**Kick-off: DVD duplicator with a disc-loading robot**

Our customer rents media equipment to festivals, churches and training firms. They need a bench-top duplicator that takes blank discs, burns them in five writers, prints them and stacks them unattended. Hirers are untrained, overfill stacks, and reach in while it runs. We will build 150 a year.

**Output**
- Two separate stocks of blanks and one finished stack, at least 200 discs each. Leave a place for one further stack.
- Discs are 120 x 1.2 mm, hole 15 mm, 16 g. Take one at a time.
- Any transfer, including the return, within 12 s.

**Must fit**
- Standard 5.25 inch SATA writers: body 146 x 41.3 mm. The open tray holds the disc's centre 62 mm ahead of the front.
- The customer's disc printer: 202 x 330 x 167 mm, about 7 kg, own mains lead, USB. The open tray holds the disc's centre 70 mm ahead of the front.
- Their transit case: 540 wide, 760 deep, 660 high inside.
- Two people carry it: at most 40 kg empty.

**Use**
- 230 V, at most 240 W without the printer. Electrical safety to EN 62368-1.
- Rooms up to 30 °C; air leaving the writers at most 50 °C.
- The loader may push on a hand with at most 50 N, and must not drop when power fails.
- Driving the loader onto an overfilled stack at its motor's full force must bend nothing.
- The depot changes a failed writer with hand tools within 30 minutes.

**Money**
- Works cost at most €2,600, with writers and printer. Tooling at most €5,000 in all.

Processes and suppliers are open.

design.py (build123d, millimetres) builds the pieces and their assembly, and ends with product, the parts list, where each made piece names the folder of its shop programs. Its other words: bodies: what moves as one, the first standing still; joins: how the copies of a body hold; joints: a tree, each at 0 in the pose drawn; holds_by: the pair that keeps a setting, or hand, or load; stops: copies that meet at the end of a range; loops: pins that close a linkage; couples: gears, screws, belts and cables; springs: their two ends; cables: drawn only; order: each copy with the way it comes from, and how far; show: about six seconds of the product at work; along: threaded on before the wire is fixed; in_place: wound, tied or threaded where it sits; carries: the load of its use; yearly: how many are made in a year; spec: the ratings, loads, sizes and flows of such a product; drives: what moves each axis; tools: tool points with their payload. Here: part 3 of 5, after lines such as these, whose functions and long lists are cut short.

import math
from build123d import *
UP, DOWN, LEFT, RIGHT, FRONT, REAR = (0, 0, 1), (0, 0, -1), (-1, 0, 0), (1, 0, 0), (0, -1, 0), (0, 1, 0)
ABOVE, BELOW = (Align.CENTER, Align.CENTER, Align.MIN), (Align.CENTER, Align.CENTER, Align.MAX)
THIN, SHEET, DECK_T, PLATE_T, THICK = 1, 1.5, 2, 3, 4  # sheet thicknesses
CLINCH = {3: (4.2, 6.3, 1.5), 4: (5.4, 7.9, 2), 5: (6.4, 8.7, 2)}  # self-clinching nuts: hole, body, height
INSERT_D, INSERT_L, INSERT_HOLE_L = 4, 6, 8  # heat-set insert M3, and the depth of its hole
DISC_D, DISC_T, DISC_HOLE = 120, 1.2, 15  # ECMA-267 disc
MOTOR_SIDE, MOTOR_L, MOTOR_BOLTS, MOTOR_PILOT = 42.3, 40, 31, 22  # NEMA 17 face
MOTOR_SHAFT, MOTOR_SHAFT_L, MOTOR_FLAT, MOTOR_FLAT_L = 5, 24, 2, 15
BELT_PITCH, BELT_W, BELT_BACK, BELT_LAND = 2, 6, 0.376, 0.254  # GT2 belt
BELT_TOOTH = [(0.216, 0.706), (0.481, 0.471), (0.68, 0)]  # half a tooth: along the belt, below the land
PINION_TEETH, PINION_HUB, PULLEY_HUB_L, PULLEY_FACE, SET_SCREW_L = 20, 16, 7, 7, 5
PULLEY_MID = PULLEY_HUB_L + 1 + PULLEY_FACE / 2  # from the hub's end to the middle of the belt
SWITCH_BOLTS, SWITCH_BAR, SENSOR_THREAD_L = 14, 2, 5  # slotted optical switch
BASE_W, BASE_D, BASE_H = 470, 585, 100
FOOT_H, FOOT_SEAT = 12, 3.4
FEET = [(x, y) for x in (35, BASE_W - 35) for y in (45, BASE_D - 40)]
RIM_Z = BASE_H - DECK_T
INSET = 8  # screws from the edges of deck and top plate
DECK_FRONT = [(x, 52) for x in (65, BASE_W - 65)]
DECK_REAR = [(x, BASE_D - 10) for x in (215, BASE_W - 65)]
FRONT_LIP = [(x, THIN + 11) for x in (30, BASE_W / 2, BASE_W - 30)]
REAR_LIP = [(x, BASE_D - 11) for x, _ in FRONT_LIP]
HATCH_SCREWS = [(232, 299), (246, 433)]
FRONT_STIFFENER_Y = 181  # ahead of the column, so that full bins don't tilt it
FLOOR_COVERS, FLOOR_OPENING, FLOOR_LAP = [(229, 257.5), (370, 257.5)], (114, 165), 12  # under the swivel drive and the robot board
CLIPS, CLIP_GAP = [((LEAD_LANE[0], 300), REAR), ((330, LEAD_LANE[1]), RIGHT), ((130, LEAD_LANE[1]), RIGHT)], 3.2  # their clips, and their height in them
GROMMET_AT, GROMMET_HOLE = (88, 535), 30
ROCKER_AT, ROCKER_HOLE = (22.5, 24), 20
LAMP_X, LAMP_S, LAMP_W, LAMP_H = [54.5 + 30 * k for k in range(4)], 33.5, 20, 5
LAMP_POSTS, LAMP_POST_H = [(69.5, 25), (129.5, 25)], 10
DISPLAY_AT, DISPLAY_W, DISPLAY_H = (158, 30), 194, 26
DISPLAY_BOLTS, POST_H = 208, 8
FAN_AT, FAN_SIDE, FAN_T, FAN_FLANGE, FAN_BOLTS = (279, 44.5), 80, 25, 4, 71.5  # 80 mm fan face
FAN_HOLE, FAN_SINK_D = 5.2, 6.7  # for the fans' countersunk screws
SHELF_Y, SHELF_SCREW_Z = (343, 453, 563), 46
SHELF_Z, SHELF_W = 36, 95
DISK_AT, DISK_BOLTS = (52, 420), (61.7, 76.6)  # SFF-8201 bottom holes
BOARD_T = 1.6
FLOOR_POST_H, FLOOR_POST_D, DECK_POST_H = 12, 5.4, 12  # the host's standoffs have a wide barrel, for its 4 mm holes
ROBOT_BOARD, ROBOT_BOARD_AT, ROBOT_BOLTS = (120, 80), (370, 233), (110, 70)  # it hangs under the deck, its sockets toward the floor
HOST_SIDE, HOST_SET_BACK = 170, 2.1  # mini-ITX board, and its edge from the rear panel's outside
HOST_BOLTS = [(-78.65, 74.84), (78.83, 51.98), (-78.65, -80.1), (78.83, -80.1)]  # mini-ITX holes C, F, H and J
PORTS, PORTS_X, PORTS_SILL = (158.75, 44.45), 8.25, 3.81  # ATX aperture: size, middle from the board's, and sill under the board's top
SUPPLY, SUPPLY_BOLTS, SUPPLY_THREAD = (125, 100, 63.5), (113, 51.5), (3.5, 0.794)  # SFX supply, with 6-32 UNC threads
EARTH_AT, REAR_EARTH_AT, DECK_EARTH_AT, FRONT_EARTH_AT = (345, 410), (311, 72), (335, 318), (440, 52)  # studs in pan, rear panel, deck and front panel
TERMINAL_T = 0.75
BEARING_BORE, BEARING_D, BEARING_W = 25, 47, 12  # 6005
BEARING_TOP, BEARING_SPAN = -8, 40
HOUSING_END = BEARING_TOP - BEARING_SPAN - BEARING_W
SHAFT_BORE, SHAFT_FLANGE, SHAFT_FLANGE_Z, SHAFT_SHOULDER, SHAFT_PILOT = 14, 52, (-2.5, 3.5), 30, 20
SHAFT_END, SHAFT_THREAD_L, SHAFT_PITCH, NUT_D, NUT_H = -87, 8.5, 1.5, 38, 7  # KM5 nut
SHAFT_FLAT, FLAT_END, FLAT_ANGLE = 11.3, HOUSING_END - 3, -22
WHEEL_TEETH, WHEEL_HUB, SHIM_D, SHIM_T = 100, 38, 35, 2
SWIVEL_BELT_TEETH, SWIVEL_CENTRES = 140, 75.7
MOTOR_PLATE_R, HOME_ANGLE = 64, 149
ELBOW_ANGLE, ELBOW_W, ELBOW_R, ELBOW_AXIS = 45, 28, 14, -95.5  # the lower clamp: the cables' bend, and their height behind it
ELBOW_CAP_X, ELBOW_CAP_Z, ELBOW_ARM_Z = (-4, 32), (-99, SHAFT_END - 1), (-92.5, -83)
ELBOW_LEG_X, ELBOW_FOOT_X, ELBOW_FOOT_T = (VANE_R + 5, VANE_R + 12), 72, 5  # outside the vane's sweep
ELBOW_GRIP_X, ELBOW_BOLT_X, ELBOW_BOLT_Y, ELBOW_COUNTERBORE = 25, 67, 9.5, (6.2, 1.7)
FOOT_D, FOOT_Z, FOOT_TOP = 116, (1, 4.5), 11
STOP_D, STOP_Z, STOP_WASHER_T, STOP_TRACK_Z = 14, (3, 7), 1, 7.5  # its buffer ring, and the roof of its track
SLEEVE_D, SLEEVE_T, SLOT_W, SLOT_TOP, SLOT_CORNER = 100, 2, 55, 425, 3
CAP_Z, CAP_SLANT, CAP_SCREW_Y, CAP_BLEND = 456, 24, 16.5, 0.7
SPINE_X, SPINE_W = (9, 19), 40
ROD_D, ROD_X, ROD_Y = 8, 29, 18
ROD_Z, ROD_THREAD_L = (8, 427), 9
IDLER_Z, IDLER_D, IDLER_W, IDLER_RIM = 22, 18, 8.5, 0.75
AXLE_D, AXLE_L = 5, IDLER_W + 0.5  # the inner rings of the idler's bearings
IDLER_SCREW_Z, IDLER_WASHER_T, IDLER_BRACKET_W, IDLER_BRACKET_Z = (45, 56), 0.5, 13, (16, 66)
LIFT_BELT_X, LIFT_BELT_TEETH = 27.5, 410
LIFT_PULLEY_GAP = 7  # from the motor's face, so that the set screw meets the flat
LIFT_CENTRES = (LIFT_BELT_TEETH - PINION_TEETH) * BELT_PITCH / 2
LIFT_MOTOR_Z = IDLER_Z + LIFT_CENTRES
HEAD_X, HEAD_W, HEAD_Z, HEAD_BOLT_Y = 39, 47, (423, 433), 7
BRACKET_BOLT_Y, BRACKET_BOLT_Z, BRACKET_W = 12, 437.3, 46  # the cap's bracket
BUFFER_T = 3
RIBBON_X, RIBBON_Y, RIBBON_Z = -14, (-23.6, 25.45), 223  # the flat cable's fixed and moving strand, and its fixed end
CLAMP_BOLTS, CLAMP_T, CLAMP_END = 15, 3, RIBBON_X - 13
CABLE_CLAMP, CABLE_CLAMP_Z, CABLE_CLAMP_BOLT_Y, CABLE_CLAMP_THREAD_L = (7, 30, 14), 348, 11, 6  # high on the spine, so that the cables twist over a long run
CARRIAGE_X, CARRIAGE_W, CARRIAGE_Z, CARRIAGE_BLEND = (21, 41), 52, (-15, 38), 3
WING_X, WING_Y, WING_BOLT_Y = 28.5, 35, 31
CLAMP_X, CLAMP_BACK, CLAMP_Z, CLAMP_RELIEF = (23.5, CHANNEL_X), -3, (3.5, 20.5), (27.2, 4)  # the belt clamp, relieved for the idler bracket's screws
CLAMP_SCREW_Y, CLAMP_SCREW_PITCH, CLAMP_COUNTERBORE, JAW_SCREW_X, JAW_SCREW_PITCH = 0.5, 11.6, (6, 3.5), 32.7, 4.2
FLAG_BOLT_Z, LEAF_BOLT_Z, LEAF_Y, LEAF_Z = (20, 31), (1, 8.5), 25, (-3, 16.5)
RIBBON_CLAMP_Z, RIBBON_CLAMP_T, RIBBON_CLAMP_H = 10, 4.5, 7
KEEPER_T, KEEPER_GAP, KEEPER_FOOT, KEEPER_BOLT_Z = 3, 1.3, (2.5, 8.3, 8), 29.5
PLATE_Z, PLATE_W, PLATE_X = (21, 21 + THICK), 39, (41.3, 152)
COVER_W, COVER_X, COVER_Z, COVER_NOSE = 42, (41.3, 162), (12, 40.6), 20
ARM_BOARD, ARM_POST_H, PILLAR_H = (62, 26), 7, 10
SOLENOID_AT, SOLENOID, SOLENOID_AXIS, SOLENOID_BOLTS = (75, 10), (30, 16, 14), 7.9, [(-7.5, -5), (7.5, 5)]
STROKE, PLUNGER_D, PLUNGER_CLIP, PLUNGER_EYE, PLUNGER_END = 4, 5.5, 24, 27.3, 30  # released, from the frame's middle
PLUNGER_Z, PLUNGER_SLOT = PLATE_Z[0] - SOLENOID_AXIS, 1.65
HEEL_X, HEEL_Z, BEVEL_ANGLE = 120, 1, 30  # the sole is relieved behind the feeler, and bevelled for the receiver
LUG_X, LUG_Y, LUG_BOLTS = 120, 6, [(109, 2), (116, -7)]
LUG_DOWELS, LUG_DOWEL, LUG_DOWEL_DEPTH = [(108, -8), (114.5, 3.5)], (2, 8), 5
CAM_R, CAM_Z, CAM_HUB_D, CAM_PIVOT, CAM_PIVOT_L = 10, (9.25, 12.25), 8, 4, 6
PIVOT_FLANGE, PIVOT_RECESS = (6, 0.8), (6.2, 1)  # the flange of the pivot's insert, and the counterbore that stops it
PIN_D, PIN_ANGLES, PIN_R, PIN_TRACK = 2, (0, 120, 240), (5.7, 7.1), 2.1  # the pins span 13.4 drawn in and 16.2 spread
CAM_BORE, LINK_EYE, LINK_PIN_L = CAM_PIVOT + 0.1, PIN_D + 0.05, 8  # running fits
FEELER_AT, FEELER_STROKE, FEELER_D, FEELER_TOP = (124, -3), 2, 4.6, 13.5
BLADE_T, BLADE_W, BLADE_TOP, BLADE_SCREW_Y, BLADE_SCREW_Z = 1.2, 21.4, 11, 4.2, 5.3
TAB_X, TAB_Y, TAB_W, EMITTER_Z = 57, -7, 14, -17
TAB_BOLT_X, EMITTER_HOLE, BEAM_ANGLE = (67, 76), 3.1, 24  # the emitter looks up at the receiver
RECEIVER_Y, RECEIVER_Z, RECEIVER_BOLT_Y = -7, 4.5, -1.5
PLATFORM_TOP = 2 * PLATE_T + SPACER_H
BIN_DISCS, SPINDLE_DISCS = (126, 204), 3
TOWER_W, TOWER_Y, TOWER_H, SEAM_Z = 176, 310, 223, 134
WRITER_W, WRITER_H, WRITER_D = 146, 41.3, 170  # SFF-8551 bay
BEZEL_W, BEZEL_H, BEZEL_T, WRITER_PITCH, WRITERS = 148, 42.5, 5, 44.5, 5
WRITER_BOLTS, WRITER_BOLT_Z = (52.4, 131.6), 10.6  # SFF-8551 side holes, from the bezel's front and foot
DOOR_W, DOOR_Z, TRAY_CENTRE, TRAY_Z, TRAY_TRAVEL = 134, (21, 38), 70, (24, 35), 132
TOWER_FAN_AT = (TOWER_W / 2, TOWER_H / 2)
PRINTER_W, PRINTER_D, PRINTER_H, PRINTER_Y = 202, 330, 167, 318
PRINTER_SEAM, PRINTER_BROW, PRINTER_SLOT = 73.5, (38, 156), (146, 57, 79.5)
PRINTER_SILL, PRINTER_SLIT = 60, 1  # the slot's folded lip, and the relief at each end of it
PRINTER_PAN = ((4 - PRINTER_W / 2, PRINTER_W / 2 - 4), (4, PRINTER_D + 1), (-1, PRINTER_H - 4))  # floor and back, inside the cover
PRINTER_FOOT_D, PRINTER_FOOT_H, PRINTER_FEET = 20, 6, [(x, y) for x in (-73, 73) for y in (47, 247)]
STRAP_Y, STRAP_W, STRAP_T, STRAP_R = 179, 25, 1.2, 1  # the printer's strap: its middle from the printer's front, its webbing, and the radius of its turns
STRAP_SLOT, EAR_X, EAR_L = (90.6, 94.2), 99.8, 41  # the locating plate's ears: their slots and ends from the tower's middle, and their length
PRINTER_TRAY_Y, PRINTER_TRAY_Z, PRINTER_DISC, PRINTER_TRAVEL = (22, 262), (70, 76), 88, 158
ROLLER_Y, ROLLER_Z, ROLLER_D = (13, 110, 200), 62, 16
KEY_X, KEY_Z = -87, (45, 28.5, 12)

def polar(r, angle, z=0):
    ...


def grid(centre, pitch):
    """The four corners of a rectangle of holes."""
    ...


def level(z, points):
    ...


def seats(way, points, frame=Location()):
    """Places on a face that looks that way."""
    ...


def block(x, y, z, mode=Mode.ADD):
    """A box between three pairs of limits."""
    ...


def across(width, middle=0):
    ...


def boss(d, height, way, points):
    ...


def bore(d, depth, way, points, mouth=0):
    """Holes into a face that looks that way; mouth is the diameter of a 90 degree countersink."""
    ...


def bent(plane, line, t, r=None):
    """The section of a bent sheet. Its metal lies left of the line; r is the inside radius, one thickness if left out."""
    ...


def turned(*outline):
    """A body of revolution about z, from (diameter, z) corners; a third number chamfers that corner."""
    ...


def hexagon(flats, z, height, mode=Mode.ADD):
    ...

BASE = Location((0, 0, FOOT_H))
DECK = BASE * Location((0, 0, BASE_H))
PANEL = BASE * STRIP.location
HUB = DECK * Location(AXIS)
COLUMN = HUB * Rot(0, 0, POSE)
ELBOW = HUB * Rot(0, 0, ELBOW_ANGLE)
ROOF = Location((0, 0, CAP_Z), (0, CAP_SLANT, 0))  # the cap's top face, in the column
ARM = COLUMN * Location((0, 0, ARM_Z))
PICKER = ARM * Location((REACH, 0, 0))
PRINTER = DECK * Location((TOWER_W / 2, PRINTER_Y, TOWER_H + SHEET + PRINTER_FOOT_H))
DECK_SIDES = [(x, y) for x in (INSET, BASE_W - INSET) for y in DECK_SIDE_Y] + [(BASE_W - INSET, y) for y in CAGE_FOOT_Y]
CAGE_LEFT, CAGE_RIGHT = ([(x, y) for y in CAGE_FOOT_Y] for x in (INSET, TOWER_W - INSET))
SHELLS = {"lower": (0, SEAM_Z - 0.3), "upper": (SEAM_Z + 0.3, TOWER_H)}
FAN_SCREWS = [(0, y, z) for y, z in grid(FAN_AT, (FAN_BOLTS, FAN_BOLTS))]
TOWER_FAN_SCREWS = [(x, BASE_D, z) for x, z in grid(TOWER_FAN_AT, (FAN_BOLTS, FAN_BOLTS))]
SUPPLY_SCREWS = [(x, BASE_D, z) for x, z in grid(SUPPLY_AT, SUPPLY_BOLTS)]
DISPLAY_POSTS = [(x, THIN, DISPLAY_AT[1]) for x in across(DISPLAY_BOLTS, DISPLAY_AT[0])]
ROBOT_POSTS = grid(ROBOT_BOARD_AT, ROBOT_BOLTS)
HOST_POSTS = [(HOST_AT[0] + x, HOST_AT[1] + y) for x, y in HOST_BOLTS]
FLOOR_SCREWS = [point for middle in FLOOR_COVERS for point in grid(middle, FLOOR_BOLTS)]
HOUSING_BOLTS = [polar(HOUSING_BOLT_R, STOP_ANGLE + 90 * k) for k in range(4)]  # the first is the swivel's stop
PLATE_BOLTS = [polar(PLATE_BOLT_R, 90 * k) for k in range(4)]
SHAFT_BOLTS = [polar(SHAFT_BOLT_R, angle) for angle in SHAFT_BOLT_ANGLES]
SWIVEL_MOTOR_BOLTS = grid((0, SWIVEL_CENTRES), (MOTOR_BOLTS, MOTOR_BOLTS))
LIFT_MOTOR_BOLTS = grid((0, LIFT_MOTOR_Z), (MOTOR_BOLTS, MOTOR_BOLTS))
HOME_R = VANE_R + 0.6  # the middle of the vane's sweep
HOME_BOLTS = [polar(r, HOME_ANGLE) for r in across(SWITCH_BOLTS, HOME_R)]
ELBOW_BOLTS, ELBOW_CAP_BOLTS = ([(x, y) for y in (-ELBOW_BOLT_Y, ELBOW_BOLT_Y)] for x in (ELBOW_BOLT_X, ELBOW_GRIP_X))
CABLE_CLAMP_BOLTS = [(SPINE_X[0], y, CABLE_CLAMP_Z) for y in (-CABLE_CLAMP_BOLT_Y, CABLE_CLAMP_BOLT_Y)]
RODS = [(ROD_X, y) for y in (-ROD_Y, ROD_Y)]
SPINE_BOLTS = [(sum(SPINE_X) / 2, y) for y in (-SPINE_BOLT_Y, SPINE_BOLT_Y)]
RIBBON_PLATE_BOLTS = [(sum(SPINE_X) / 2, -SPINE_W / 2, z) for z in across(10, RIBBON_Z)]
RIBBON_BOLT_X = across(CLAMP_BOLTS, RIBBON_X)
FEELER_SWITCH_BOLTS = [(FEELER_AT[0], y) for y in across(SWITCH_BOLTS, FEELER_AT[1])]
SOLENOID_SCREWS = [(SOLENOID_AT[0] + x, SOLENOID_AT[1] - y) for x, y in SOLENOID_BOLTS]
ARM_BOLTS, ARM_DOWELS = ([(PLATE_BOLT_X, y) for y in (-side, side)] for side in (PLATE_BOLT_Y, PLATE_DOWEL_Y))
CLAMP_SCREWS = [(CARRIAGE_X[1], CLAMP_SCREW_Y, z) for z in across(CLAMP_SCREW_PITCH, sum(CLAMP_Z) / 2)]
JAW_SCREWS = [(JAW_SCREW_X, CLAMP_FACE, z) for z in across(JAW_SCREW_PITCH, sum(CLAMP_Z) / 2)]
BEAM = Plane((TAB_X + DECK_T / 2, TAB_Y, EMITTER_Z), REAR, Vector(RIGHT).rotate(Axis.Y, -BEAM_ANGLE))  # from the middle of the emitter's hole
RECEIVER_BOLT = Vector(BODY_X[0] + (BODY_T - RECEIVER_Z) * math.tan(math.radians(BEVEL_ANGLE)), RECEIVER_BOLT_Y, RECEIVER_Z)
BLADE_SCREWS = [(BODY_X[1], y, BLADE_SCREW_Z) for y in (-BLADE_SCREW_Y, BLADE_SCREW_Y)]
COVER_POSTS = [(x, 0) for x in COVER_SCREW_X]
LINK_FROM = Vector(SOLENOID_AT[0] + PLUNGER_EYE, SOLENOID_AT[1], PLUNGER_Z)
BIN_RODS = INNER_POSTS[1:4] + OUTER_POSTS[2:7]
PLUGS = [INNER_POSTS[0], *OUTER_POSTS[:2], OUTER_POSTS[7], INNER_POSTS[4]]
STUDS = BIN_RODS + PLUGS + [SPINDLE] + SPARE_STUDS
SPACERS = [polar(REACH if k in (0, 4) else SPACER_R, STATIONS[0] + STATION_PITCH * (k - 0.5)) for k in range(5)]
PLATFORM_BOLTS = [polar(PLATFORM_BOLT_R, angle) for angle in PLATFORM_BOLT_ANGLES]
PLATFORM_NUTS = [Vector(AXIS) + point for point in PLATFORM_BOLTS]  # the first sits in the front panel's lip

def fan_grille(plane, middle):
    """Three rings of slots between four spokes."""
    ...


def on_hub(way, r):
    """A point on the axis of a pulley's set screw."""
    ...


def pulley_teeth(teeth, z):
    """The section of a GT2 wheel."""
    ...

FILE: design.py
def make_idler():
    """GT2, flanged, with the outer rings, balls and shields of its two bearings."""
    with BuildPart() as idler:
        extrude(pulley_teeth(PINION_TEETH, IDLER_RIM), amount=IDLER_W - 2 * IDLER_RIM, dir=UP)
        boss(IDLER_D, IDLER_RIM, UP, [(0, 0), (0, 0, IDLER_W - IDLER_RIM)])
        bore(AXLE_D + 0.1, IDLER_W, DOWN, [(0, 0)])
    return idler.part


def timing_belt(teeth, first, second, centres):
    """Endless GT2 belt round two wheels of so many teeth, the first at the origin and the second along x."""
    r1, r2 = (n * BELT_PITCH / (2 * math.pi) for n in (first, second))
    lean = math.acos((r1 - r2) / centres)  # where the belt leaves the wheels
    run, wrap = centres * math.sin(lean), r2 * lean

    def point(s, h):
        """So far along the upper half, from the second wheel's apex, and h outside the pitch line."""
        if s < wrap:
            return Vector(centres, 0) + polar(r2 + h, math.degrees(s / r2))
        if s < wrap + run:
            return Vector(centres, 0) + polar(r2 + h, math.degrees(lean)) + polar(s - wrap, math.degrees(lean) + 90)
        return polar(r1 + h, math.degrees(lean + (s - wrap - run) / r1))

    half, tooth = teeth * BELT_PITCH / 2, [(-u, depth) for u, depth in reversed(BELT_TOOTH)] + BELT_TOOTH
    upper = [point(s, -BELT_LAND - depth) for k in range(teeth // 2 + 1) for u, depth in tooth if 0 < (s := k * BELT_PITCH + u) < half]
    near, far = polar(r1 + BELT_BACK, math.degrees(lean)), point(wrap, BELT_BACK)
    with BuildPart() as belt:
        with BuildLine() as back:
            Line(near, far)
            ThreePointArc(far, (centres + r2 + BELT_BACK, 0), (far.X, -far.Y))
            Line((far.X, -far.Y), (near.X, -near.Y))
            ThreePointArc((near.X, -near.Y), (-r1 - BELT_BACK, 0), near)
        inside = Wire.make_polygon(upper + [Vector(p.X, -p.Y) for p in reversed(upper)])
        extrude(Face(back.wire(), [inside]).moved(Location((0, 0, -BELT_W / 2))), amount=BELT_W, dir=UP)
    return belt.part


def make_swivel_belt():
    return timing_belt(SWIVEL_BELT_TEETH, WHEEL_TEETH, PINION_TEETH, SWIVEL_CENTRES)


def make_lift_belt():
    return timing_belt(LIFT_BELT_TEETH, PINION_TEETH, PINION_TEETH, LIFT_CENTRES)


def make_ring(inside, outside, height, edge=0):
    """Bearing rings, bushes and washers, standing on z = 0."""
    with BuildPart() as ring:
        Cylinder(outside / 2, height, align=ABOVE)
        Cylinder(inside / 2, height, align=ABOVE, mode=Mode.SUBTRACT)
        if edge:
            chamfer(ring.edges().filter_by(GeomType.CIRCLE), edge)
    return ring.part


def make_outer_ring():
    """With its balls and shields."""
    with BuildPart() as ring:
        turned((40, 0), (BEARING_D, 0, 0.3), (BEARING_D, BEARING_W, 0.3), (40, BEARING_W), (40, BEARING_W - 0.3), (32.1, BEARING_W - 0.3), (32.1, 0.3), (40, 0.3))
    return ring.part


def make_optical_switch():
    with BuildPart() as switch:
        block(across(19), across(6), (0, SWITCH_BAR))
        for side in (-1, 1):
            block((side * 1.5, side * 4.5), across(6), (SWITCH_BAR, 9))
        bore(2.2, SWITCH_BAR, DOWN, [(x, 0) for x in across(SWITCH_BOLTS)])
    return switch.part


def make_rubber_foot():
    """Stands on z = 0 and points up."""
    with BuildPart() as foot:
        turned((5.3, 0), (25, 0), (21, FOOT_H, 0.8), (11, FOOT_H), (11, FOOT_SEAT), (5.3, FOOT_SEAT))
    return foot.part


def make_grommet():
    d = GROMMET_HOLE - 0.1
    with BuildPart() as grommet:
        turned((27.5, 1.6, 0.6), (34, 1.6, 0.6), (34, 0), (d, 0), (d, -DECK_T), (d + 1, -DECK_T), (d - 0.6, -8), (27.5, -8))
        with PolarLocations(0, 4, angular_range=180):  # slits between the sprung fingers
            Box(GROMMET_HOLE + 2, 1.5, 8, align=BELOW, mode=Mode.SUBTRACT)
    return grommet.part


def make_solenoid_frame():
    length, width, height = SOLENOID
    with BuildPart() as frame:
        block(across(length), across(width), (0, height))
        block(across(length - 2.4), across(width), (1.2, height), Mode.SUBTRACT)
        boss(PLUNGER_D, 9, RIGHT, [(-length / 2, 0, SOLENOID_AXIS)])  # the fixed core, which the plunger meets
        bore(PLUNGER_D + 0.1, 1.2, RIGHT, [(length / 2, 0, SOLENOID_AXIS)])
        boss(4.4, 2.6, UP, SOLENOID_BOLTS)  # drawn collars for the threads
        bore(3, 2.6, DOWN, SOLENOID_BOLTS)
    return frame.part


def make_solenoid_coil():
    inside = SOLENOID[0] - 2.4
    with BuildPart() as coil:
        boss(11.8, inside, RIGHT, [(-inside / 2, 0, SOLENOID_AXIS)])
        for side in (-1, 1):
            block((side * inside / 2, side * (inside / 2 - 1)), across(SOLENOID[1] - 0.5), across(12.2, SOLENOID_AXIS))
        bore(PLUNGER_D + 0.1, inside, RIGHT, [(inside / 2, 0, SOLENOID_AXIS)])
    return coil.part


def make_solenoid_plunger():
    start = 9 - SOLENOID[0] / 2 + STROKE
    with BuildPart() as plunger:
        boss(PLUNGER_D, PLUNGER_END - start, RIGHT, [(start, 0, SOLENOID_AXIS)])
        boss(8.7, 0.6, RIGHT, [(PLUNGER_CLIP, 0, SOLENOID_AXIS)])  # the spring's clip
        block((PLUNGER_END - 5.2, PLUNGER_END), across(PLUNGER_D), across(PLUNGER_SLOT, SOLENOID_AXIS), Mode.SUBTRACT)
        bore(PIN_D, PLUNGER_D, UP, [(PLUNGER_EYE, 0, SOLENOID_AXIS + PLUNGER_D / 2)])
    return plunger.part


def make_emitter():
    with BuildPart() as led:
        turned((0, 0), (3.8, 0), (3.8, 1), (3, 1), (3, 5.2), (0, 5.2))
        fillet(led.edges().group_by(Axis.Z)[-1], 1.4)
        for x in (-1.25, 1.25):
            block(across(0.5, x), across(0.5), (-4, 0))
    return led.part


def make_receiver():
    """A phototransistor in a holder, its screw on the origin."""
    eye = RECEIVER_Y - RECEIVER_BOLT_Y
    with BuildPart() as receiver:
        block((-2, 0), (eye - 3.5, 3), across(7))
        boss(3, 2.5, LEFT, [(-2, eye, 0)])
        fillet(receiver.edges().group_by(Axis.X)[0], 1.4)
        bore(2.2, 2, RIGHT, [(0, 0)])
    return receiver.part


def make_ribbon_socket():
    with BuildPart() as socket:
        block(across(CLAMP_BOLTS + 7), (-CLAMP_T, 0), across(7))
        block(across(8.6), (-6, 0), across(14))
        bore(3.2, CLAMP_T, REAR, [(x, 0) for x in across(CLAMP_BOLTS)])
    return socket.part


def make_cable_clip():
    with BuildPart() as clip:
        block((-1, 0), across(20), across(12))
        block((-6.5, -1), across(16), across(6))
        block((-5.3, -1), (-8, 6.8), across(6), Mode.SUBTRACT)
        block((-5.3, -2.2), (-8, -6.8), across(6))  # the barb that keeps the leads in
    return clip.part


def make_fan_frame():
    """The air flows from z = 0 toward +z."""
    with BuildPart() as frame:
        with BuildSketch(Plane.XY, Plane.XY.offset(FAN_T - FAN_FLANGE)):
            RectangleRounded(FAN_SIDE, FAN_SIDE, 3.5)
        extrude(amount=FAN_FLANGE)
        Cylinder(FAN_SIDE / 2 - 0.2, FAN_T, align=ABOVE)
        bore(76.4, FAN_T, DOWN, [(0, 0)])
        boss(35, 3, DOWN, [(0, 0, FAN_T)])
        for size in ((78, 4), (4, 78)):
            block(across(size[0]), across(size[1]), (FAN_T - 3, FAN_T))
        boss(3, 12, DOWN, [(0, 0, FAN_T)])
        bore(4.3, FAN_T, DOWN, grid((0, 0), (FAN_BOLTS, FAN_BOLTS)))
    return frame.part


def make_fan_rotor():
    with BuildPart() as rotor:
        turned((0, 1), (35, 1, 1.5), (35, FAN_T - 3.2), (3.06, FAN_T - 3.2), (3.06, 12.8), (0, 12.8))
        with PolarLocations(26, 7), Locations(Location((0, 0, 11.5), (45, 0, 0))):
            Box(20, 24, 1.2)
    return rotor.part


def make_power_supply():
    """Origin in the middle of the face that is screwed to the panel."""
    width, depth, height = SUPPLY
    with BuildPart() as supply:
        block(across(width), (-depth, 0), across(height))
        extrude(fan_grille(Plane.XY.offset(height / 2), (0, -depth / 2)), amount=2, dir=DOWN, mode=Mode.SUBTRACT)
        block((-46, -15), (0, 3), (-22, 2))  # IEC 60320 C14 inlet
        with BuildSketch(Plane.XZ.offset(-3)):
            with Locations((-30.5, -10)):
                Polygon((-12.3, -8.3), (12.3, -8.3), (12.3, 3.3), (7.3, 8.3), (-7.3, 8.3), (-12.3, 3.3), align=None)
        extrude(amount=16.5, dir=FRONT, mode=Mode.SUBTRACT)
        for x, z in ((-37.5, -12), (-23.5, -12), (-30.5, -8)):
            block(across(2, x), (-14, 1.5), across(4, z))
        block((-41, -20), (0, 4), (8, 22))  # switch
        with Locations((19, 0, 0)), GridLocations(7, 0, 8, 1):  # the air's way out
            Box(4, 4, 44, mode=Mode.SUBTRACT)
        bore(SUPPLY_THREAD[0], 6, REAR, [(x, 0, z) for x, z in grid((0, 0), SUPPLY_BOLTS)])
    return supply.part


def make_host():
    edge, sill = HOST_SIDE / 2, BOARD_T - PORTS_SILL
    shield = edge + HOST_SET_BACK - SHEET
    with BuildPart() as host:
        block(across(HOST_SIDE), across(HOST_SIDE), (0, BOARD_T))
        block(across(PORTS[0] - 10, PORTS_X - 1), (edge - 20, shield), (BOARD_T, sill + PORTS[1] - 3))  # sockets
        block(across(PORTS[0] - 0.4, PORTS_X), (shield, shield + 1), (sill + 0.2, sill + PORTS[1] - 0.2))  # their shield
        block((-35, 35), (-30, 40), (BOARD_T, 8))  # heat sink
        for k in range(11):
            block(across(1.5, -34 + 6.8 * k), (-30, 40), (8, 32))
        block((-65, 65), (-52, -46), (BOARD_T, 32))  # memory
        block((-82, -72), (-60, 30), (BOARD_T, 10))  # six SATA sockets
        block((-50, 10), (-78, -70), (BOARD_T, 10))  # USB headers
        block((72, 82), (-72, -20), (BOARD_T, 14))  # ATX power socket
        bore(4, BOARD_T, DOWN, HOST_BOLTS)
    return host.part


def make_hard_disk():
    with BuildPart() as disk:
        block(across(70), across(100), (0, 9.5))
        fillet(disk.edges().filter_by(Axis.Z), 2)
        bore(3, 4, DOWN, grid((0, 0), DISK_BOLTS))
    return disk.part


def make_display():
    back = THIN + POST_H
    with BuildPart() as display:
        block(across(DISPLAY_W - 0.5), (0, back), across(DISPLAY_H - 0.5))
        block(across(DISPLAY_BOLTS + 8), (back, back + BOARD_T), across(DISPLAY_H + 10))
        block((20, 40), (back, back + 8), across(6))  # socket
        bore(3.2, BOARD_T, FRONT, [(x, back, 0) for x in across(DISPLAY_BOLTS)])
    return display.part


def make_switch_body():
    d = ROCKER_HOLE - 0.3
    with BuildPart() as body:
        turned((0, -14), (d, -14), (d, 0), (23, 0), (23, 2), (0, 2))
        fillet(body.edges().group_by(Axis.Z)[-1], 1)
        with BuildSketch(Plane.XZ):  # sprung wings
            Polygon((0, -2.55), (d / 2 + 0.8, -2.55), (d / 2 - 0.2, -13), (0, -13), align=None)
            mirror(about=Plane.YZ)
        extrude(amount=2.5, both=True)
        Sphere(8.4, mode=Mode.SUBTRACT)
        for y in (-5.5, 0, 5.5):
            block(across(4.8), across(0.8, y), (-22, -14))
    return body.part


def make_switch_rocker():
    with BuildPart() as rocker:
        Sphere(8.3)
        with BuildSketch(Plane.YZ):
            Polygon((-9, -4), (9, -4), (9, 2.4), (0, 2.4), (-9, 5.6), align=None)
        extrude(amount=9, both=True, mode=Mode.INTERSECT)
    return rocker.part


def make_ring_terminal():
    with BuildPart() as terminal:
        Cylinder(4, TERMINAL_T, align=ABOVE)
        block((0, 8), across(2.8), (0, TERMINAL_T))
        boss(4.3, 10, RIGHT, [(7, 0, 2.2)])
        bore(4.3, TERMINAL_T, DOWN, [(0, 0)])
    return terminal.part


def make_writer_case():
    """Origin at the foot of the bezel's front."""
    door, (low, high) = 2.5, TRAY_Z
    with BuildPart() as case:
        block(across(BEZEL_W), (0, BEZEL_T), (0, BEZEL_H))
        chamfer(case.edges().group_by(Axis.Y)[0], 0.6)
        block(across(DOOR_W + 1.4), (0, 0.5), (0, DOOR_Z[0]), Mode.SUBTRACT)  # the sunk field under the door
        with BuildSketch(Plane.XZ.offset(-BEZEL_T)):
            with Locations((0, BEZEL_H / 2)):
                RectangleRounded(WRITER_W, WRITER_H, 1.2)
        extrude(amount=WRITER_D, dir=REAR)
        block(across(DOOR_W + 1.4), (0, door), (DOOR_Z[0] - 0.7, DOOR_Z[1] + 0.7), Mode.SUBTRACT)
        block(across(128.4), (0, 146), (low - 0.1, high + 0.2), Mode.SUBTRACT)
        block(across(10.4), (141 - TRAY_TRAVEL, 146), (high, high + 3), Mode.SUBTRACT)  # the tray's lug runs here
        block((46, 66), (0, 1.5), (4, 13), Mode.SUBTRACT)
        block((47, 65), (-1.2, 1.5), (5, 12))  # eject key
        bore(1.5, 3, FRONT, [(52, 0, 16.5)])  # emergency eject
        bore(2.5, 1, FRONT, [(28, 0, 9.5)])  # lamp
        for way in (LEFT, RIGHT):
            bore(3, 6, way, [(way[0] * WRITER_W / 2, y, WRITER_BOLT_Z) for y in WRITER_BOLTS])
    return case.part


def make_writer_tray():
    low, high = TRAY_Z
    with BuildPart() as tray:
        block(across(DOOR_W), (0, 2.5), DOOR_Z)
        chamfer(tray.edges().group_by(Axis.Y)[0], 0.6)
        block(across(128), (2.5, 145), TRAY_Z)
        block(across(10), (141, 145), (high, high + 2.5))
        bore(DISC_D + 1.5, 3, UP, [(0, TRAY_CENTRE, high)])
        bore(81, 5, UP, [(0, TRAY_CENTRE, high)])
        with BuildSketch(Plane.XY.offset(low)):  # opening for spindle and lens
            with Locations((0, TRAY_CENTRE + 22)):
                SlotCenterToCenter(44, 40, rotation=90)
        extrude(amount=high - low, mode=Mode.SUBTRACT)
    return tray.part


def printer_shell():
    """The hollow outside of the printer, with its origin at the foot of the front."""
    brow_y, brow_z = PRINTER_BROW
    with BuildPart() as shell:
        with BuildSketch(Plane.YZ) as side:
            Polygon((0, 0), (PRINTER_D, 0), (PRINTER_D, PRINTER_H), (brow_y, PRINTER_H), (0, brow_z), align=None)
            fillet(side.vertices(), 3)
        extrude(amount=PRINTER_W / 2, both=True)
        fillet(shell.edges().filter_by(lambda edge: abs(edge.center().X) > 1), 2)
        extrude(offset(side.sketch, -SHEET, mode=Mode.PRIVATE), amount=PRINTER_W / 2 - SHEET, both=True, mode=Mode.SUBTRACT)
        block(across(PRINTER_SLOT[0]), (0, 4), PRINTER_SLOT[1:], Mode.SUBTRACT)
        extrude(bent(Plane.YZ, [(4, PRINTER_SILL), (0, PRINTER_SILL), (0, PRINTER_SLOT[1] - 1)], SHEET), amount=PRINTER_SLOT[0] / 2 - PRINTER_SLIT, both=True)
        block(across(PRINTER_W), (0, 8), across(1.2, PRINTER_SEAM), Mode.SUBTRACT)
    return shell.part


def make_printer_housing():
    with BuildPart() as housing:
        add(printer_shell())
        block(*PRINTER_PAN, Mode.INTERSECT)
        block((60, 76), (PRINTER_D - 12, PRINTER_D), (20, 34))  # USB socket
    return housing.part


def make_printer_cover():
    with BuildPart() as cover:
        add(printer_shell())
        block(*PRINTER_PAN, Mode.SUBTRACT)
    return cover.part


def make_printer_feet():
    with BuildPart() as feet:
        boss(PRINTER_FOOT_D, PRINTER_FOOT_H, DOWN, PRINTER_FEET)
    return feet.part


def make_printer_chassis():
    """Side plates, tray guides, head bridge and tray motor"""
    (low, high), rear = PRINTER_TRAY_Z, PRINTER_TRAY_Y[1]
    stop = rear - 6 - PRINTER_TRAVEL
    with BuildPart() as chassis:
        block(across(152), (4, rear + 2), (SHEET, 150))
        block(across(148), (4, rear), (SHEET + 2, 150), Mode.SUBTRACT)
        for side in (-1, 1):
            block((side * 66, side * 74), (24, rear), (low - 2, high + 2))
        block(across(136.4), (24, rear), (low - 0.1, high + 0.2), Mode.SUBTRACT)
        block(across(148), (stop - 40, stop), (high + 2, high + 22))
        block(across(MOTOR_SIDE), across(MOTOR_SIDE, 60), (SHEET + 2, 45))
        boss(4, 64, UP, [(2, 24, SHEET + 2)])
        boss(11, 8, UP, [(2, 24, 60)])  # the tray's pinion
        bore(2.5, 2, FRONT, [(2, 18.5, 64)])  # its set screw
        boss(6, 148, RIGHT, [(-74, y, ROLLER_Z) for y in ROLLER_Y])
        for way in (LEFT, RIGHT):  # the rollers' collars, and the bushes of their shafts
            boss(12, 4, way, [(51 * way[0], y, ROLLER_Z) for y in ROLLER_Y])
            boss(11, 6, way, [(68 * way[0], y, ROLLER_Z) for y in ROLLER_Y])
    return chassis.part


def make_printer_rollers():
    with BuildPart() as rollers:
        for way in (LEFT, RIGHT):
            boss(ROLLER_D, 31, way, [(20 * way[0], y, ROLLER_Z) for y in ROLLER_Y])
        bore(6, 148, RIGHT, [(74, y, ROLLER_Z) for y in ROLLER_Y])
    return rollers.part


def make_printer_ribbon():
    """Supply and take-up rolls"""
    with BuildPart() as ribbon:
        for d, y in ((34, 45), (50, 165)):
            boss(d, 130, RIGHT, [(-65, y, 125)])
            boss(12, 148, RIGHT, [(-74, y, 125)])
    return ribbon.part


def make_printer_tray():
    (low, high), (front, rear) = PRINTER_TRAY_Z, PRINTER_TRAY_Y
    with BuildPart() as tray:
        block(across(136), PRINTER_TRAY_Y, PRINTER_TRAY_Z)
        block(across(20), (rear - 6, rear), (high, high + 6))  # stop lug
        bore(DISC_D + 1, DISC_T, UP, [(0, PRINTER_DISC, high)])
        bore(18, high - low, UP, [(0, PRINTER_DISC, high)])
    return tray.part


def make_printer_plate(width, height):
    """An overlay on the printer's front, lying on z = 0."""
    with BuildPart() as plate:
        with BuildSketch():
            RectangleRounded(width, height, 3)
        extrude(amount=0.5)
    return plate.part


def make_printer_lamps():
    with BuildPart() as lamps:
        boss(3.2, 0.6, UP, [(0, z) for z in KEY_Z])
    return lamps.part


def make_printer_strap():
    """Over the printer, under the ears of its locating plate and back between the two. The buckle hides the ends"""
    side, turn = PRINTER_W / 2, STRAP_SLOT[1] - STRAP_R - 0.2
    under, over = -PRINTER_FOOT_H, PLATE_T - PRINTER_FOOT_H + STRAP_T
    half = [(5, PRINTER_H), (side, PRINTER_H), (side, under), (turn, under), (turn, over)]
    with BuildPart() as strap:
        line = half + [(-x, z) for x, z in reversed(half)]
        extrude(bent(Plane.XZ.offset(-STRAP_Y), line, STRAP_T, STRAP_R), amount=STRAP_W / 2, both=True)
        block(across(40), across(STRAP_W + 8, STRAP_Y), (PRINTER_H, PRINTER_H + 8))
    return strap.part


def make_discs(count):
    """A stack, with every second joint between the discs."""
    height, rim = count * DISC_T, []
    for z in [k * DISC_T for k in range(2, count, 2)]:
        rim += [(DISC_D, z - 0.3), (DISC_D - 1.2, z), (DISC_D, z + 0.3)]
    with BuildPart() as discs:
        turned((DISC_HOLE, 0), (DISC_D, 0), *rim, (DISC_D, height), (DISC_HOLE, height))
    return discs.part


def make_top_disc():
    with BuildPart() as disc:
        turned((DISC_HOLE, 0), (DISC_D, 0), (DISC_D, DISC_T, 0.3), (23, DISC_T), (23, DISC_T - 0.2), (DISC_HOLE, DISC_T - 0.2))
    return disc.part


# ================================================================ standard fasteners
def shank(d, length):
    turned((0, 0), (d, 0), (d, -length, 0.12 * d), (0, -length))


def make_button_screw(d, length):
    """ISO 7380"""
    head, height, key = 1.9 * d, 0.55 * d, {2.5: 1.5, 3: 2, 4: 2.5, 5: 3}[d]
    with BuildPart() as screw:
        with BuildSketch(Plane.XZ):
            with BuildLine():
                Polyline((0.22 * head, height), (0, height), (0, 0), (head / 2, 0), (head / 2, 0.15 * height))
                RadiusArc((head / 2, 0.15 * height), (0.22 * head, height), -0.55 * head)
            make_face()
        revolve(axis=Axis.Z)
        shank(d, length)
        hexagon(key, height, -0.7 * height, Mode.SUBTRACT)
    return screw.part


def make_cap_screw(d, length):
    """ISO 4762"""
    head, key = {2: (3.8, 1.5), 2.5: (4.5, 2), 3: (5.5, 2.5), 4: (7, 3), 5: (8.5, 4)}[d]
    with BuildPart() as screw:
        turned((0, 0), (head, 0), (head, d, 0.1 * d), (0, d))
        shank(d, length)
        hexagon(key, d, -0.55 * d, Mode.SUBTRACT)
    return screw.part


def make_sunk_screw(length):
    """ISO 10642 M4"""
    with BuildPart() as screw:
        turned((0, 0), (8.96, 0), (4, -2.48), (4, -length, 0.4), (0, -length))
        hexagon(2.5, 0, -1.8, Mode.SUBTRACT)
    return screw.part

def make_pan_screw(length):
    """ISO 7045 M3"""
    with BuildPart() as screw:
        boss(5.6, 2.4, UP, [(0, 0)])
        fillet(screw.edges().group_by(Axis.Z)[-1], 1.3)
        shank(3, length)
        for size in ((3, 0.7), (0.7, 3)):
            block(across(size[0]), across(size[1]), (0.8, 2.4), Mode.SUBTRACT)
    return screw.part


def make_tapping_screw(length):
    with BuildPart() as screw:
        turned((0, 2.4), (5.5, 2.4, 0.9), (5.5, 0), (2.9, 0), (2.9, 2.3 - length), (0.6, -length), (0, -length))
        for size in ((3, 0.7), (0.7, 3)):
            block(across(size[0]), across(size[1]), (1, 2.4), Mode.SUBTRACT)
    return screw.part


def make_fan_screw():
    """5 x 10, countersunk, cutting its own thread."""
    with BuildPart() as screw:
        turned((0, 0), (FAN_SINK_D, 0), (5, (5 - FAN_SINK_D) / 2), (5, -10, 0.6), (0, -10))
        for size in ((4, 0.9), (0.9, 4)):
            block(across(size[0]), across(size[1]), (-2, 0), Mode.SUBTRACT)
    return screw.part


def make_case_screw():
    """6-32 UNC x 6, with a flanged hexagon head."""
    with BuildPart() as screw:
        boss(8, 0.8, UP, [(0, 0)])
        hexagon(6.35, 0.8, 2.4)
        shank(SUPPLY_THREAD[0], 6)
    return screw.part


def make_set_screw():
    """ISO 4026 M3 x 5"""
    with BuildPart() as screw:
        shank(3, SET_SCREW_L)
        hexagon(1.5, 0, -2, Mode.SUBTRACT)
    return screw.part


def make_shoulder_screw():
    """4 x 6, M3; the shoulder's end lies on z = 0."""
    with BuildPart() as screw:
        turned((0, CAM_PIVOT_L + 3), (7, CAM_PIVOT_L + 3, 0.3), (7, CAM_PIVOT_L), (CAM_PIVOT, CAM_PIVOT_L), (CAM_PIVOT, 0), (3, 0), (3, -7, 0.3), (0, -7))
        hexagon(2, CAM_PIVOT_L + 3, -1.5, Mode.SUBTRACT)
    return screw.part


def make_clinch_nut(d):
    hole, body, height = CLINCH[d]
    with BuildPart() as nut:
        turned((d, -0.9), (hole, -0.9), (hole, 0), (body, 0), (body, height), (d, height))
    return nut.part


def make_standoff(length):
    return make_ring(3, CLINCH[3][0], length)


def make_pin(d, length):
    """Studs and grooved pins, standing on z = 0."""
    with BuildPart() as pin:
        turned((0, 0), (d, 0), (d, length, 0.12 * d), (0, length))
    return pin.part


def make_dowel(d, length):
    """ISO 2338, standing on z = 0."""
    with BuildPart() as dowel:
        turned((0, 0), (d, 0, 0.1 * d), (d, length, 0.1 * d), (0, length))
    return dowel.part


def make_insert():
    with BuildPart() as insert:
        turned((3, 0), (INSERT_D, 0), (INSERT_D, -INSERT_L), (3, -INSERT_L))
    return insert.part


def make_flanged_insert():
    """The flange's top lies on z = 0."""
    d, t = PIVOT_FLANGE
    with BuildPart() as insert:
        turned((3, 0), (d, 0), (d, -t), (INSERT_D, -t), (INSERT_D, -t - INSERT_L), (3, -t - INSERT_L))
    return insert.part


def make_nylon_nut():
    """ISO 10511 M4"""
    with BuildPart() as nut:
        hexagon(7, 0, 3.2)
        turned((0, 3.2), (6.6, 3.2), (6.6, 5, 0.5), (0, 5))
        bore(4, 5, DOWN, [(0, 0)])
    return nut.part


def make_bearing_nut():
    """DIN 981 KM5"""
    with BuildPart() as nut:
        turned((BEARING_BORE, 0), (32, 0), (NUT_D, 1.7), (NUT_D, NUT_H, 0.5), (BEARING_BORE, NUT_H))
        with PolarLocations(NUT_D / 2, 4):
            Box(4, 5, NUT_H, align=ABOVE, mode=Mode.SUBTRACT)
    return nut.part


def make_pillar():
    with BuildPart() as pillar:
        hexagon(5.5, 0, PILLAR_H)
        shank(3, 6)
        bore(3, 6, UP, [(0, 0, PILLAR_H)])
    return pillar.part


def make_e_clip():
    """DIN 6799, 1.5"""
    with BuildPart() as clip:
        add(make_ring(1.5, 4, 0.4))
        block((0, 2), across(1.25), (0, 0.4), Mode.SUBTRACT)
    return clip.part


# ================================================================ where the copies sit
MOTOR_PLATE = HUB * Location((0, 0, HOUSING_END))
SWIVEL_MOTOR = MOTOR_PLATE * Location(Plane((0, SWIVEL_CENTRES, 0), FRONT, DOWN))
LIFT_MOTOR = COLUMN * Location(Plane((SPINE_X[0], 0, LIFT_MOTOR_Z), REAR, RIGHT))
MOTORS = [SWIVEL_MOTOR, LIFT_MOTOR]
PULLEYS = [SWIVEL_MOTOR * Location(Plane((0, 0, SHIM_T + 2 * PULLEY_MID), RIGHT, DOWN)), LIFT_MOTOR * Location((0, 0, LIFT_PULLEY_GAP))]
SWIVEL_PULLEY = COLUMN * Rot(0, 0, FLAT_ANGLE) * Location(Plane((0, 0, HOUSING_END - SHIM_T), RIGHT, DOWN))
IDLER = COLUMN * Location(Plane((SPINE_X[1] + THICK, 0, IDLER_Z), REAR, RIGHT))
SOLENOID_SEAT = ARM * Location(Plane((*SOLENOID_AT, PLATE_Z[0]), RIGHT, DOWN))
RECEIVER = ARM * Location(RECEIVER_BOLT, (0, -BEVEL_ANGLE, 0))
EMITTER = BEAM.offset(-3).location  # in the arm
FANS = [BASE * Location(Plane((SHEET, *FAN_AT), REAR, RIGHT)), DECK * Location(Plane((TOWER_FAN_AT[0], BASE_D - THIN - FAN_T, TOWER_FAN_AT[1]), RIGHT, REAR))]
ROCKER = PANEL * Location((*ROCKER_AT, THIN))
ROBOT_SEAT = DECK * Location(Plane((*ROBOT_BOARD_AT, -DECK_POST_H), LEFT, DOWN))
RIBBON_CLAMP = ARM * Location((RIBBON_X, LEAF_Y, RIBBON_CLAMP_Z))
KEYPAD = PRINTER * Location(Plane.XZ)
BROW_WAY = Vector(0, PRINTER_BROW[1] - PRINTER_H, PRINTER_BROW[0])
BEARING_Z = (BEARING_TOP - BEARING_W, HOUSING_END)
ARM_BOARD_Z = PLATE_Z[0] + ARM_POST_H
BIN_TOPS = [PLATFORM_TOP + count * DISC_T for count in BIN_DISCS]
CAGE_SIDES = (INSET, TOWER_W - INSET)
EARTHS = [(BASE * Location(EARTH_AT), SHEET, (110, 190, -20)),  # each stud's place, its sheet, and where its terminals point
          (BASE * Location(Plane((REAR_EARTH_AT[0], BASE_D, REAR_EARTH_AT[1]), RIGHT, FRONT)), SHEET, (-90,)),
          (DECK * Location(Plane(DECK_EARTH_AT, RIGHT, DOWN)), DECK_T, (-90,)),
          (BASE * Location(Plane((*FRONT_EARTH_AT, RIM_Z), REAR, DOWN)), SHEET, (0,))]
STIFFENER_SEATS = [DECK * Location((*point, -DECK_T), (0, 0, turn)) for point, turn in zip([*HATCH_SCREWS, (HATCH_SCREWS[1][0], FRONT_STIFFENER_Y)], (0, 180, 0))]
STOP = HUB * Location(HOUSING_BOLTS[0])
HUBS = [(PULLEYS[0], MOTOR_FLAT, MOTOR_SHAFT), (PULLEYS[1], MOTOR_FLAT, MOTOR_SHAFT), (SWIVEL_PULLEY, SHAFT_FLAT, BEARING_BORE)]  # each pulley, its shaft's flat and size


def post_seats(shell):
    middle = sum(SHELLS[shell]) / 2
    return [DECK * Location((0, TOWER_Y, middle)), DECK * Location((TOWER_W, TOWER_Y, middle), (0, 180, 0))]


PLACES = {
    # base
    "Rim nut": seats(DOWN, level(RIM_Z - SHEET, DECK_SIDES + CAGE_LEFT), BASE),
    "Foot nut": seats(UP, level(SHEET, FEET), BASE),
    "Foot": seats(DOWN, FEET, BASE),
    "Foot screw": seats(DOWN, level(-FOOT_SEAT, FEET), BASE),
    "Floor standoff": seats(UP, HOST_POSTS, BASE),
    "Deck standoff": seats(DOWN, ROBOT_POSTS, DECK),
    "Board screw": seats(UP, level(FLOOR_POST_H + BOARD_T, HOST_POSTS), BASE) + seats(DOWN, level(-DECK_POST_H - BOARD_T, ROBOT_POSTS), DECK),
    "Cable clip": [BASE * Location(Plane((*point, SHEET), DOWN, along)) for point, along in CLIPS],
    "Floor cover": [BASE * Location(middle) for middle in FLOOR_COVERS],
    "Floor nut": seats(UP, level(SHEET, FLOOR_SCREWS), BASE),
    "Floor screw": seats(DOWN, level(-SHEET, FLOOR_SCREWS), BASE),
    "Earth stud": [stud for stud, *_ in EARTHS],
    "Earth terminal": [stud * Location((0, 0, t + TERMINAL_T * k), (0, 0, turn)) for stud, t, turns in EARTHS for k, turn in enumerate(turns)],
    "Earth nut": [stud * Location((0, 0, t + TERMINAL_T * len(turns))) for stud, t, turns in EARTHS],
    "Supply screw": seats(REAR, SUPPLY_SCREWS, BASE),
    "Fan screw": seats(LEFT, FAN_SCREWS, BASE) + seats(REAR, TOWER_FAN_SCREWS, DECK),
    "Wall screw": seats(LEFT, [(0, y, SHELF_SCREW_Z) for y in SHELF_Y], BASE),
    "Shelf nut": seats(RIGHT, [(2 * SHEET, y, SHELF_SCREW_Z) for y in SHELF_Y], BASE),
    "Disk screw": seats(DOWN, level(SHELF_Z, grid(DISK_AT, DISK_BOLTS)), BASE),
    "Front nut": seats(DOWN, level(RIM_Z - SHEET, DECK_FRONT), BASE) + seats(UP, level(2 * SHEET, FRONT_LIP), BASE),
    "Rear nut": seats(DOWN, level(RIM_Z - SHEET, DECK_REAR), BASE) + seats(UP, level(2 * SHEET, REAR_LIP), BASE),
    "Panel screw": seats(DOWN, FRONT_LIP + REAR_LIP, BASE),
    "Display standoff": seats(REAR, DISPLAY_POSTS, BASE),
    "Display screw": seats(REAR, [(x, y + POST_H + BOARD_T, z) for x, y, z in DISPLAY_POSTS], BASE),
    "Lamp standoff": seats(DOWN, LAMP_POSTS, PANEL),
    "Lamp screw": seats(DOWN, level(-LAMP_POST_H - BOARD_T, LAMP_POSTS), PANEL),
    "Light pipe": [PANEL * Location((x, LAMP_S)) for x in LAMP_X],
    "Stiffener": STIFFENER_SEATS,
    "Hatch nut": seats(DOWN, level(-DECK_T - SHEET, HATCH_SCREWS), DECK),
    "Deck nut": seats(DOWN, level(-DECK_T, CAGE_RIGHT), DECK),
    "Platform nut": seats(DOWN, level(-DECK_T - SHEET, PLATFORM_NUTS[:1]) + level(-DECK_T, PLATFORM_NUTS[1:]), DECK),
    "Deck screw": seats(UP, DECK_SIDES + DECK_FRONT + DECK_REAR, DECK),
    "Hatch screw": seats(UP, HATCH_SCREWS, DECK),
    # swivel
    "Housing screw": seats(UP, HOUSING_BOLTS[1:], HUB),
    "Stop washer": [STOP * Location((0, 0, STOP_WASHER_T * k)) for k in range(2)],
    "Motor plate screw": seats(DOWN, level(-PLATE_T, PLATE_BOLTS), MOTOR_PLATE),
    "Swivel motor screw": seats(DOWN, level(-PLATE_T, SWIVEL_MOTOR_BOLTS), MOTOR_PLATE),
    "Optical switch": [MOTOR_PLATE * Location(Plane(polar(HOME_R, HOME_ANGLE, -PLATE_T), polar(1, HOME_ANGLE), DOWN)),
                       COLUMN * Location(Plane((ROD_X, -HEAD_W / 2, sum(HEAD_Z) / 2), RIGHT, FRONT)),
                       ARM * Location(Plane((*FEELER_AT, PLATE_Z[0]), REAR, DOWN))],
    "Swivel switch screw": seats(DOWN, level(-PLATE_T - SWITCH_BAR, HOME_BOLTS), MOTOR_PLATE),
    "Elbow screw": seats(DOWN, level(HOUSING_END - PLATE_T - ELBOW_FOOT_T, ELBOW_BOLTS), ELBOW),
    "Elbow insert": seats(DOWN, level(ELBOW_AXIS, ELBOW_CAP_BOLTS), ELBOW),
    "Elbow cap screw": seats(DOWN, level(ELBOW_CAP_Z[0] + ELBOW_COUNTERBORE[1], ELBOW_CAP_BOLTS), ELBOW),
    "Bearing ring": [COLUMN * Location((0, 0, z)) for z in BEARING_Z],
    "Set screw": [seat for hub, flat, d in HUBS for way, r in ((RIGHT, flat), (REAR, d / 2)) for seat in seats(way, [on_hub(way, r + SET_SCREW_L)], hub)],
    # column
    "Shaft screw": seats(DOWN, level(SHAFT_FLANGE_Z[0], SHAFT_BOLTS), COLUMN),
    "Spine screw": seats(DOWN, level(SHAFT_FLANGE_Z[1], SPINE_BOLTS), COLUMN),
    "Rod screw": seats(DOWN, level(SHAFT_FLANGE_Z[1], RODS), COLUMN),
    "Guide rod": seats(UP, level(ROD_Z[0], RODS), COLUMN),
    "Lift buffer": seats(UP, level(FOOT_TOP, RODS) + level(HEAD_Z[0] - BUFFER_T, RODS), COLUMN),
    "Lift motor screw": seats(RIGHT, [(SPINE_X[1] - 3.5, y, z) for y, z in LIFT_MOTOR_BOLTS], COLUMN),
    "Idler bracket washer": seats(RIGHT, [(SPINE_X[1] + THICK, 0, z) for z in IDLER_SCREW_Z], COLUMN),
    "Idler bracket screw": seats(RIGHT, [(SPINE_X[1] + THICK + IDLER_WASHER_T, 0, z) for z in IDLER_SCREW_Z], COLUMN),
    "Head screw": seats(RIGHT, [(HEAD_X - 3, y, sum(HEAD_Z) / 2) for y in (-HEAD_BOLT_Y, HEAD_BOLT_Y)], COLUMN),
    "Lift switch screw": seats(FRONT, [(x, -HEAD_W / 2 - SWITCH_BAR, sum(HEAD_Z) / 2) for x in across(SWITCH_BOLTS, ROD_X)], COLUMN),
    "Cap bracket screw": seats(RIGHT, [(SPINE_X[1] + SHEET, y, BRACKET_BOLT_Z) for y in (-BRACKET_BOLT_Y, BRACKET_BOLT_Y)], COLUMN),
    "Cap nut": seats(DOWN, [(0, y, -SLEEVE_T - SHEET) for y in (-CAP_SCREW_Y, CAP_SCREW_Y)], COLUMN * ROOF),
    "Cap screw": seats(UP, [(0, -CAP_SCREW_Y), (0, CAP_SCREW_Y)], COLUMN * ROOF),
    "Ribbon plate screw": seats(FRONT, [(x, y - SHEET, z) for x, y, z in RIBBON_PLATE_BOLTS], COLUMN),
    "Ribbon socket screw": seats(FRONT, [(x, -SPINE_W / 2 - SHEET - CLAMP_T, RIBBON_Z) for x in RIBBON_BOLT_X], COLUMN),
    "Ribbon nut": seats(REAR, [(x, -SPINE_W / 2, RIBBON_Z) for x in RIBBON_BOLT_X], COLUMN) + seats(FRONT, [(x, LEAF_Y - SHEET, RIBBON_CLAMP_Z) for x in RIBBON_BOLT_X], ARM),
    "Cable clamp screw": seats(LEFT, [(x - CABLE_CLAMP[0], y, z) for x, y, z in CABLE_CLAMP_BOLTS], COLUMN),
    # arm
    "Bush": seats(UP, level(CARRIAGE_Z[0], RODS), ARM) + seats(DOWN, level(CARRIAGE_Z[1], RODS), ARM),
    "Belt clamp screw": seats(RIGHT, [(x - CLAMP_COUNTERBORE[1], y, z) for x, y, z in CLAMP_SCREWS], ARM),
    "Clamp plate screw": seats(FRONT, [(x, CLAMP_BACK, z) for x, _, z in JAW_SCREWS], ARM),
    "Wing screw": seats(RIGHT, [(WING_X + THIN, -WING_BOLT_Y, z) for z in FLAG_BOLT_Z], ARM) + seats(LEFT, [(CARRIAGE_X[0] - SHEET, WING_BOLT_Y, z) for z in LEAF_BOLT_Z], ARM),
    "Ribbon clamp screw": seats(REAR, [(x, LEAF_Y + RIBBON_CLAMP_T, RIBBON_CLAMP_Z) for x in RIBBON_BOLT_X], ARM),
    "Keeper screw": seats(RIGHT, [(WING_X + KEEPER_FOOT[0], WING_BOLT_Y, KEEPER_BOLT_Z)], ARM),
    "Arm screw": seats(DOWN, level(PLATE_Z[0], ARM_BOLTS), ARM),
    "Arm dowel": seats(UP, level(PLATE_Z[0], ARM_DOWELS), ARM),
    "Arm standoff": seats(UP, level(PLATE_Z[0], COVER_POSTS), ARM),
    "Pillar": seats(UP, level(ARM_BOARD_Z + BOARD_T, COVER_POSTS), ARM),
    "Cover screw": seats(UP, level(COVER_Z[1], COVER_POSTS), ARM),
    "Solenoid screw": seats(UP, level(PLATE_Z[1], SOLENOID_SCREWS), ARM),
    "Picker screw": seats(UP, level(PLATE_Z[1], LUG_BOLTS), ARM),
    "Picker dowel": seats(DOWN, level(PLATE_Z[1], LUG_DOWELS), ARM),
    "Picker insert": seats(UP, level(PLATE_Z[0], LUG_BOLTS), ARM),
    "Tab screw": seats(DOWN, [(x, TAB_Y, PLATE_Z[0] - DECK_T) for x in TAB_BOLT_X], ARM),
    "Feeler switch screw": seats(DOWN, level(PLATE_Z[0] - SWITCH_BAR, FEELER_SWITCH_BOLTS), ARM),
    "Blade screw": seats(RIGHT, [(x + BLADE_T, y, z) for x, y, z in BLADE_SCREWS], ARM),
    "Gripper pin": [PICKER * Location(polar(PIN_R[0], angle)) for angle in PIN_ANGLES],
    "Link pin": seats(DOWN, level(PLUNGER_Z + (PLUNGER_SLOT + LINK_PIN_L) / 2, [LINK_FROM]), ARM),  # its grooved half grips the upper cheek, clear of the link
    # platform
    "Rod stud": seats(UP, STUDS, HUB),
    "Platform spacer": seats(UP, level(PLATE_T, SPACERS), HUB),
    "Lower spacer screw": seats(DOWN, SPACERS, HUB),
    "Upper spacer screw": seats(UP, level(PLATFORM_TOP, SPACERS), HUB),
    "Platform screw": seats(UP, level(PLATE_T, PLATFORM_BOLTS), HUB),
    "Bin rod": seats(UP, level(PLATE_T, BIN_RODS), HUB),
    "Blanking plug": seats(UP, level(PLATE_T, PLUGS), HUB),
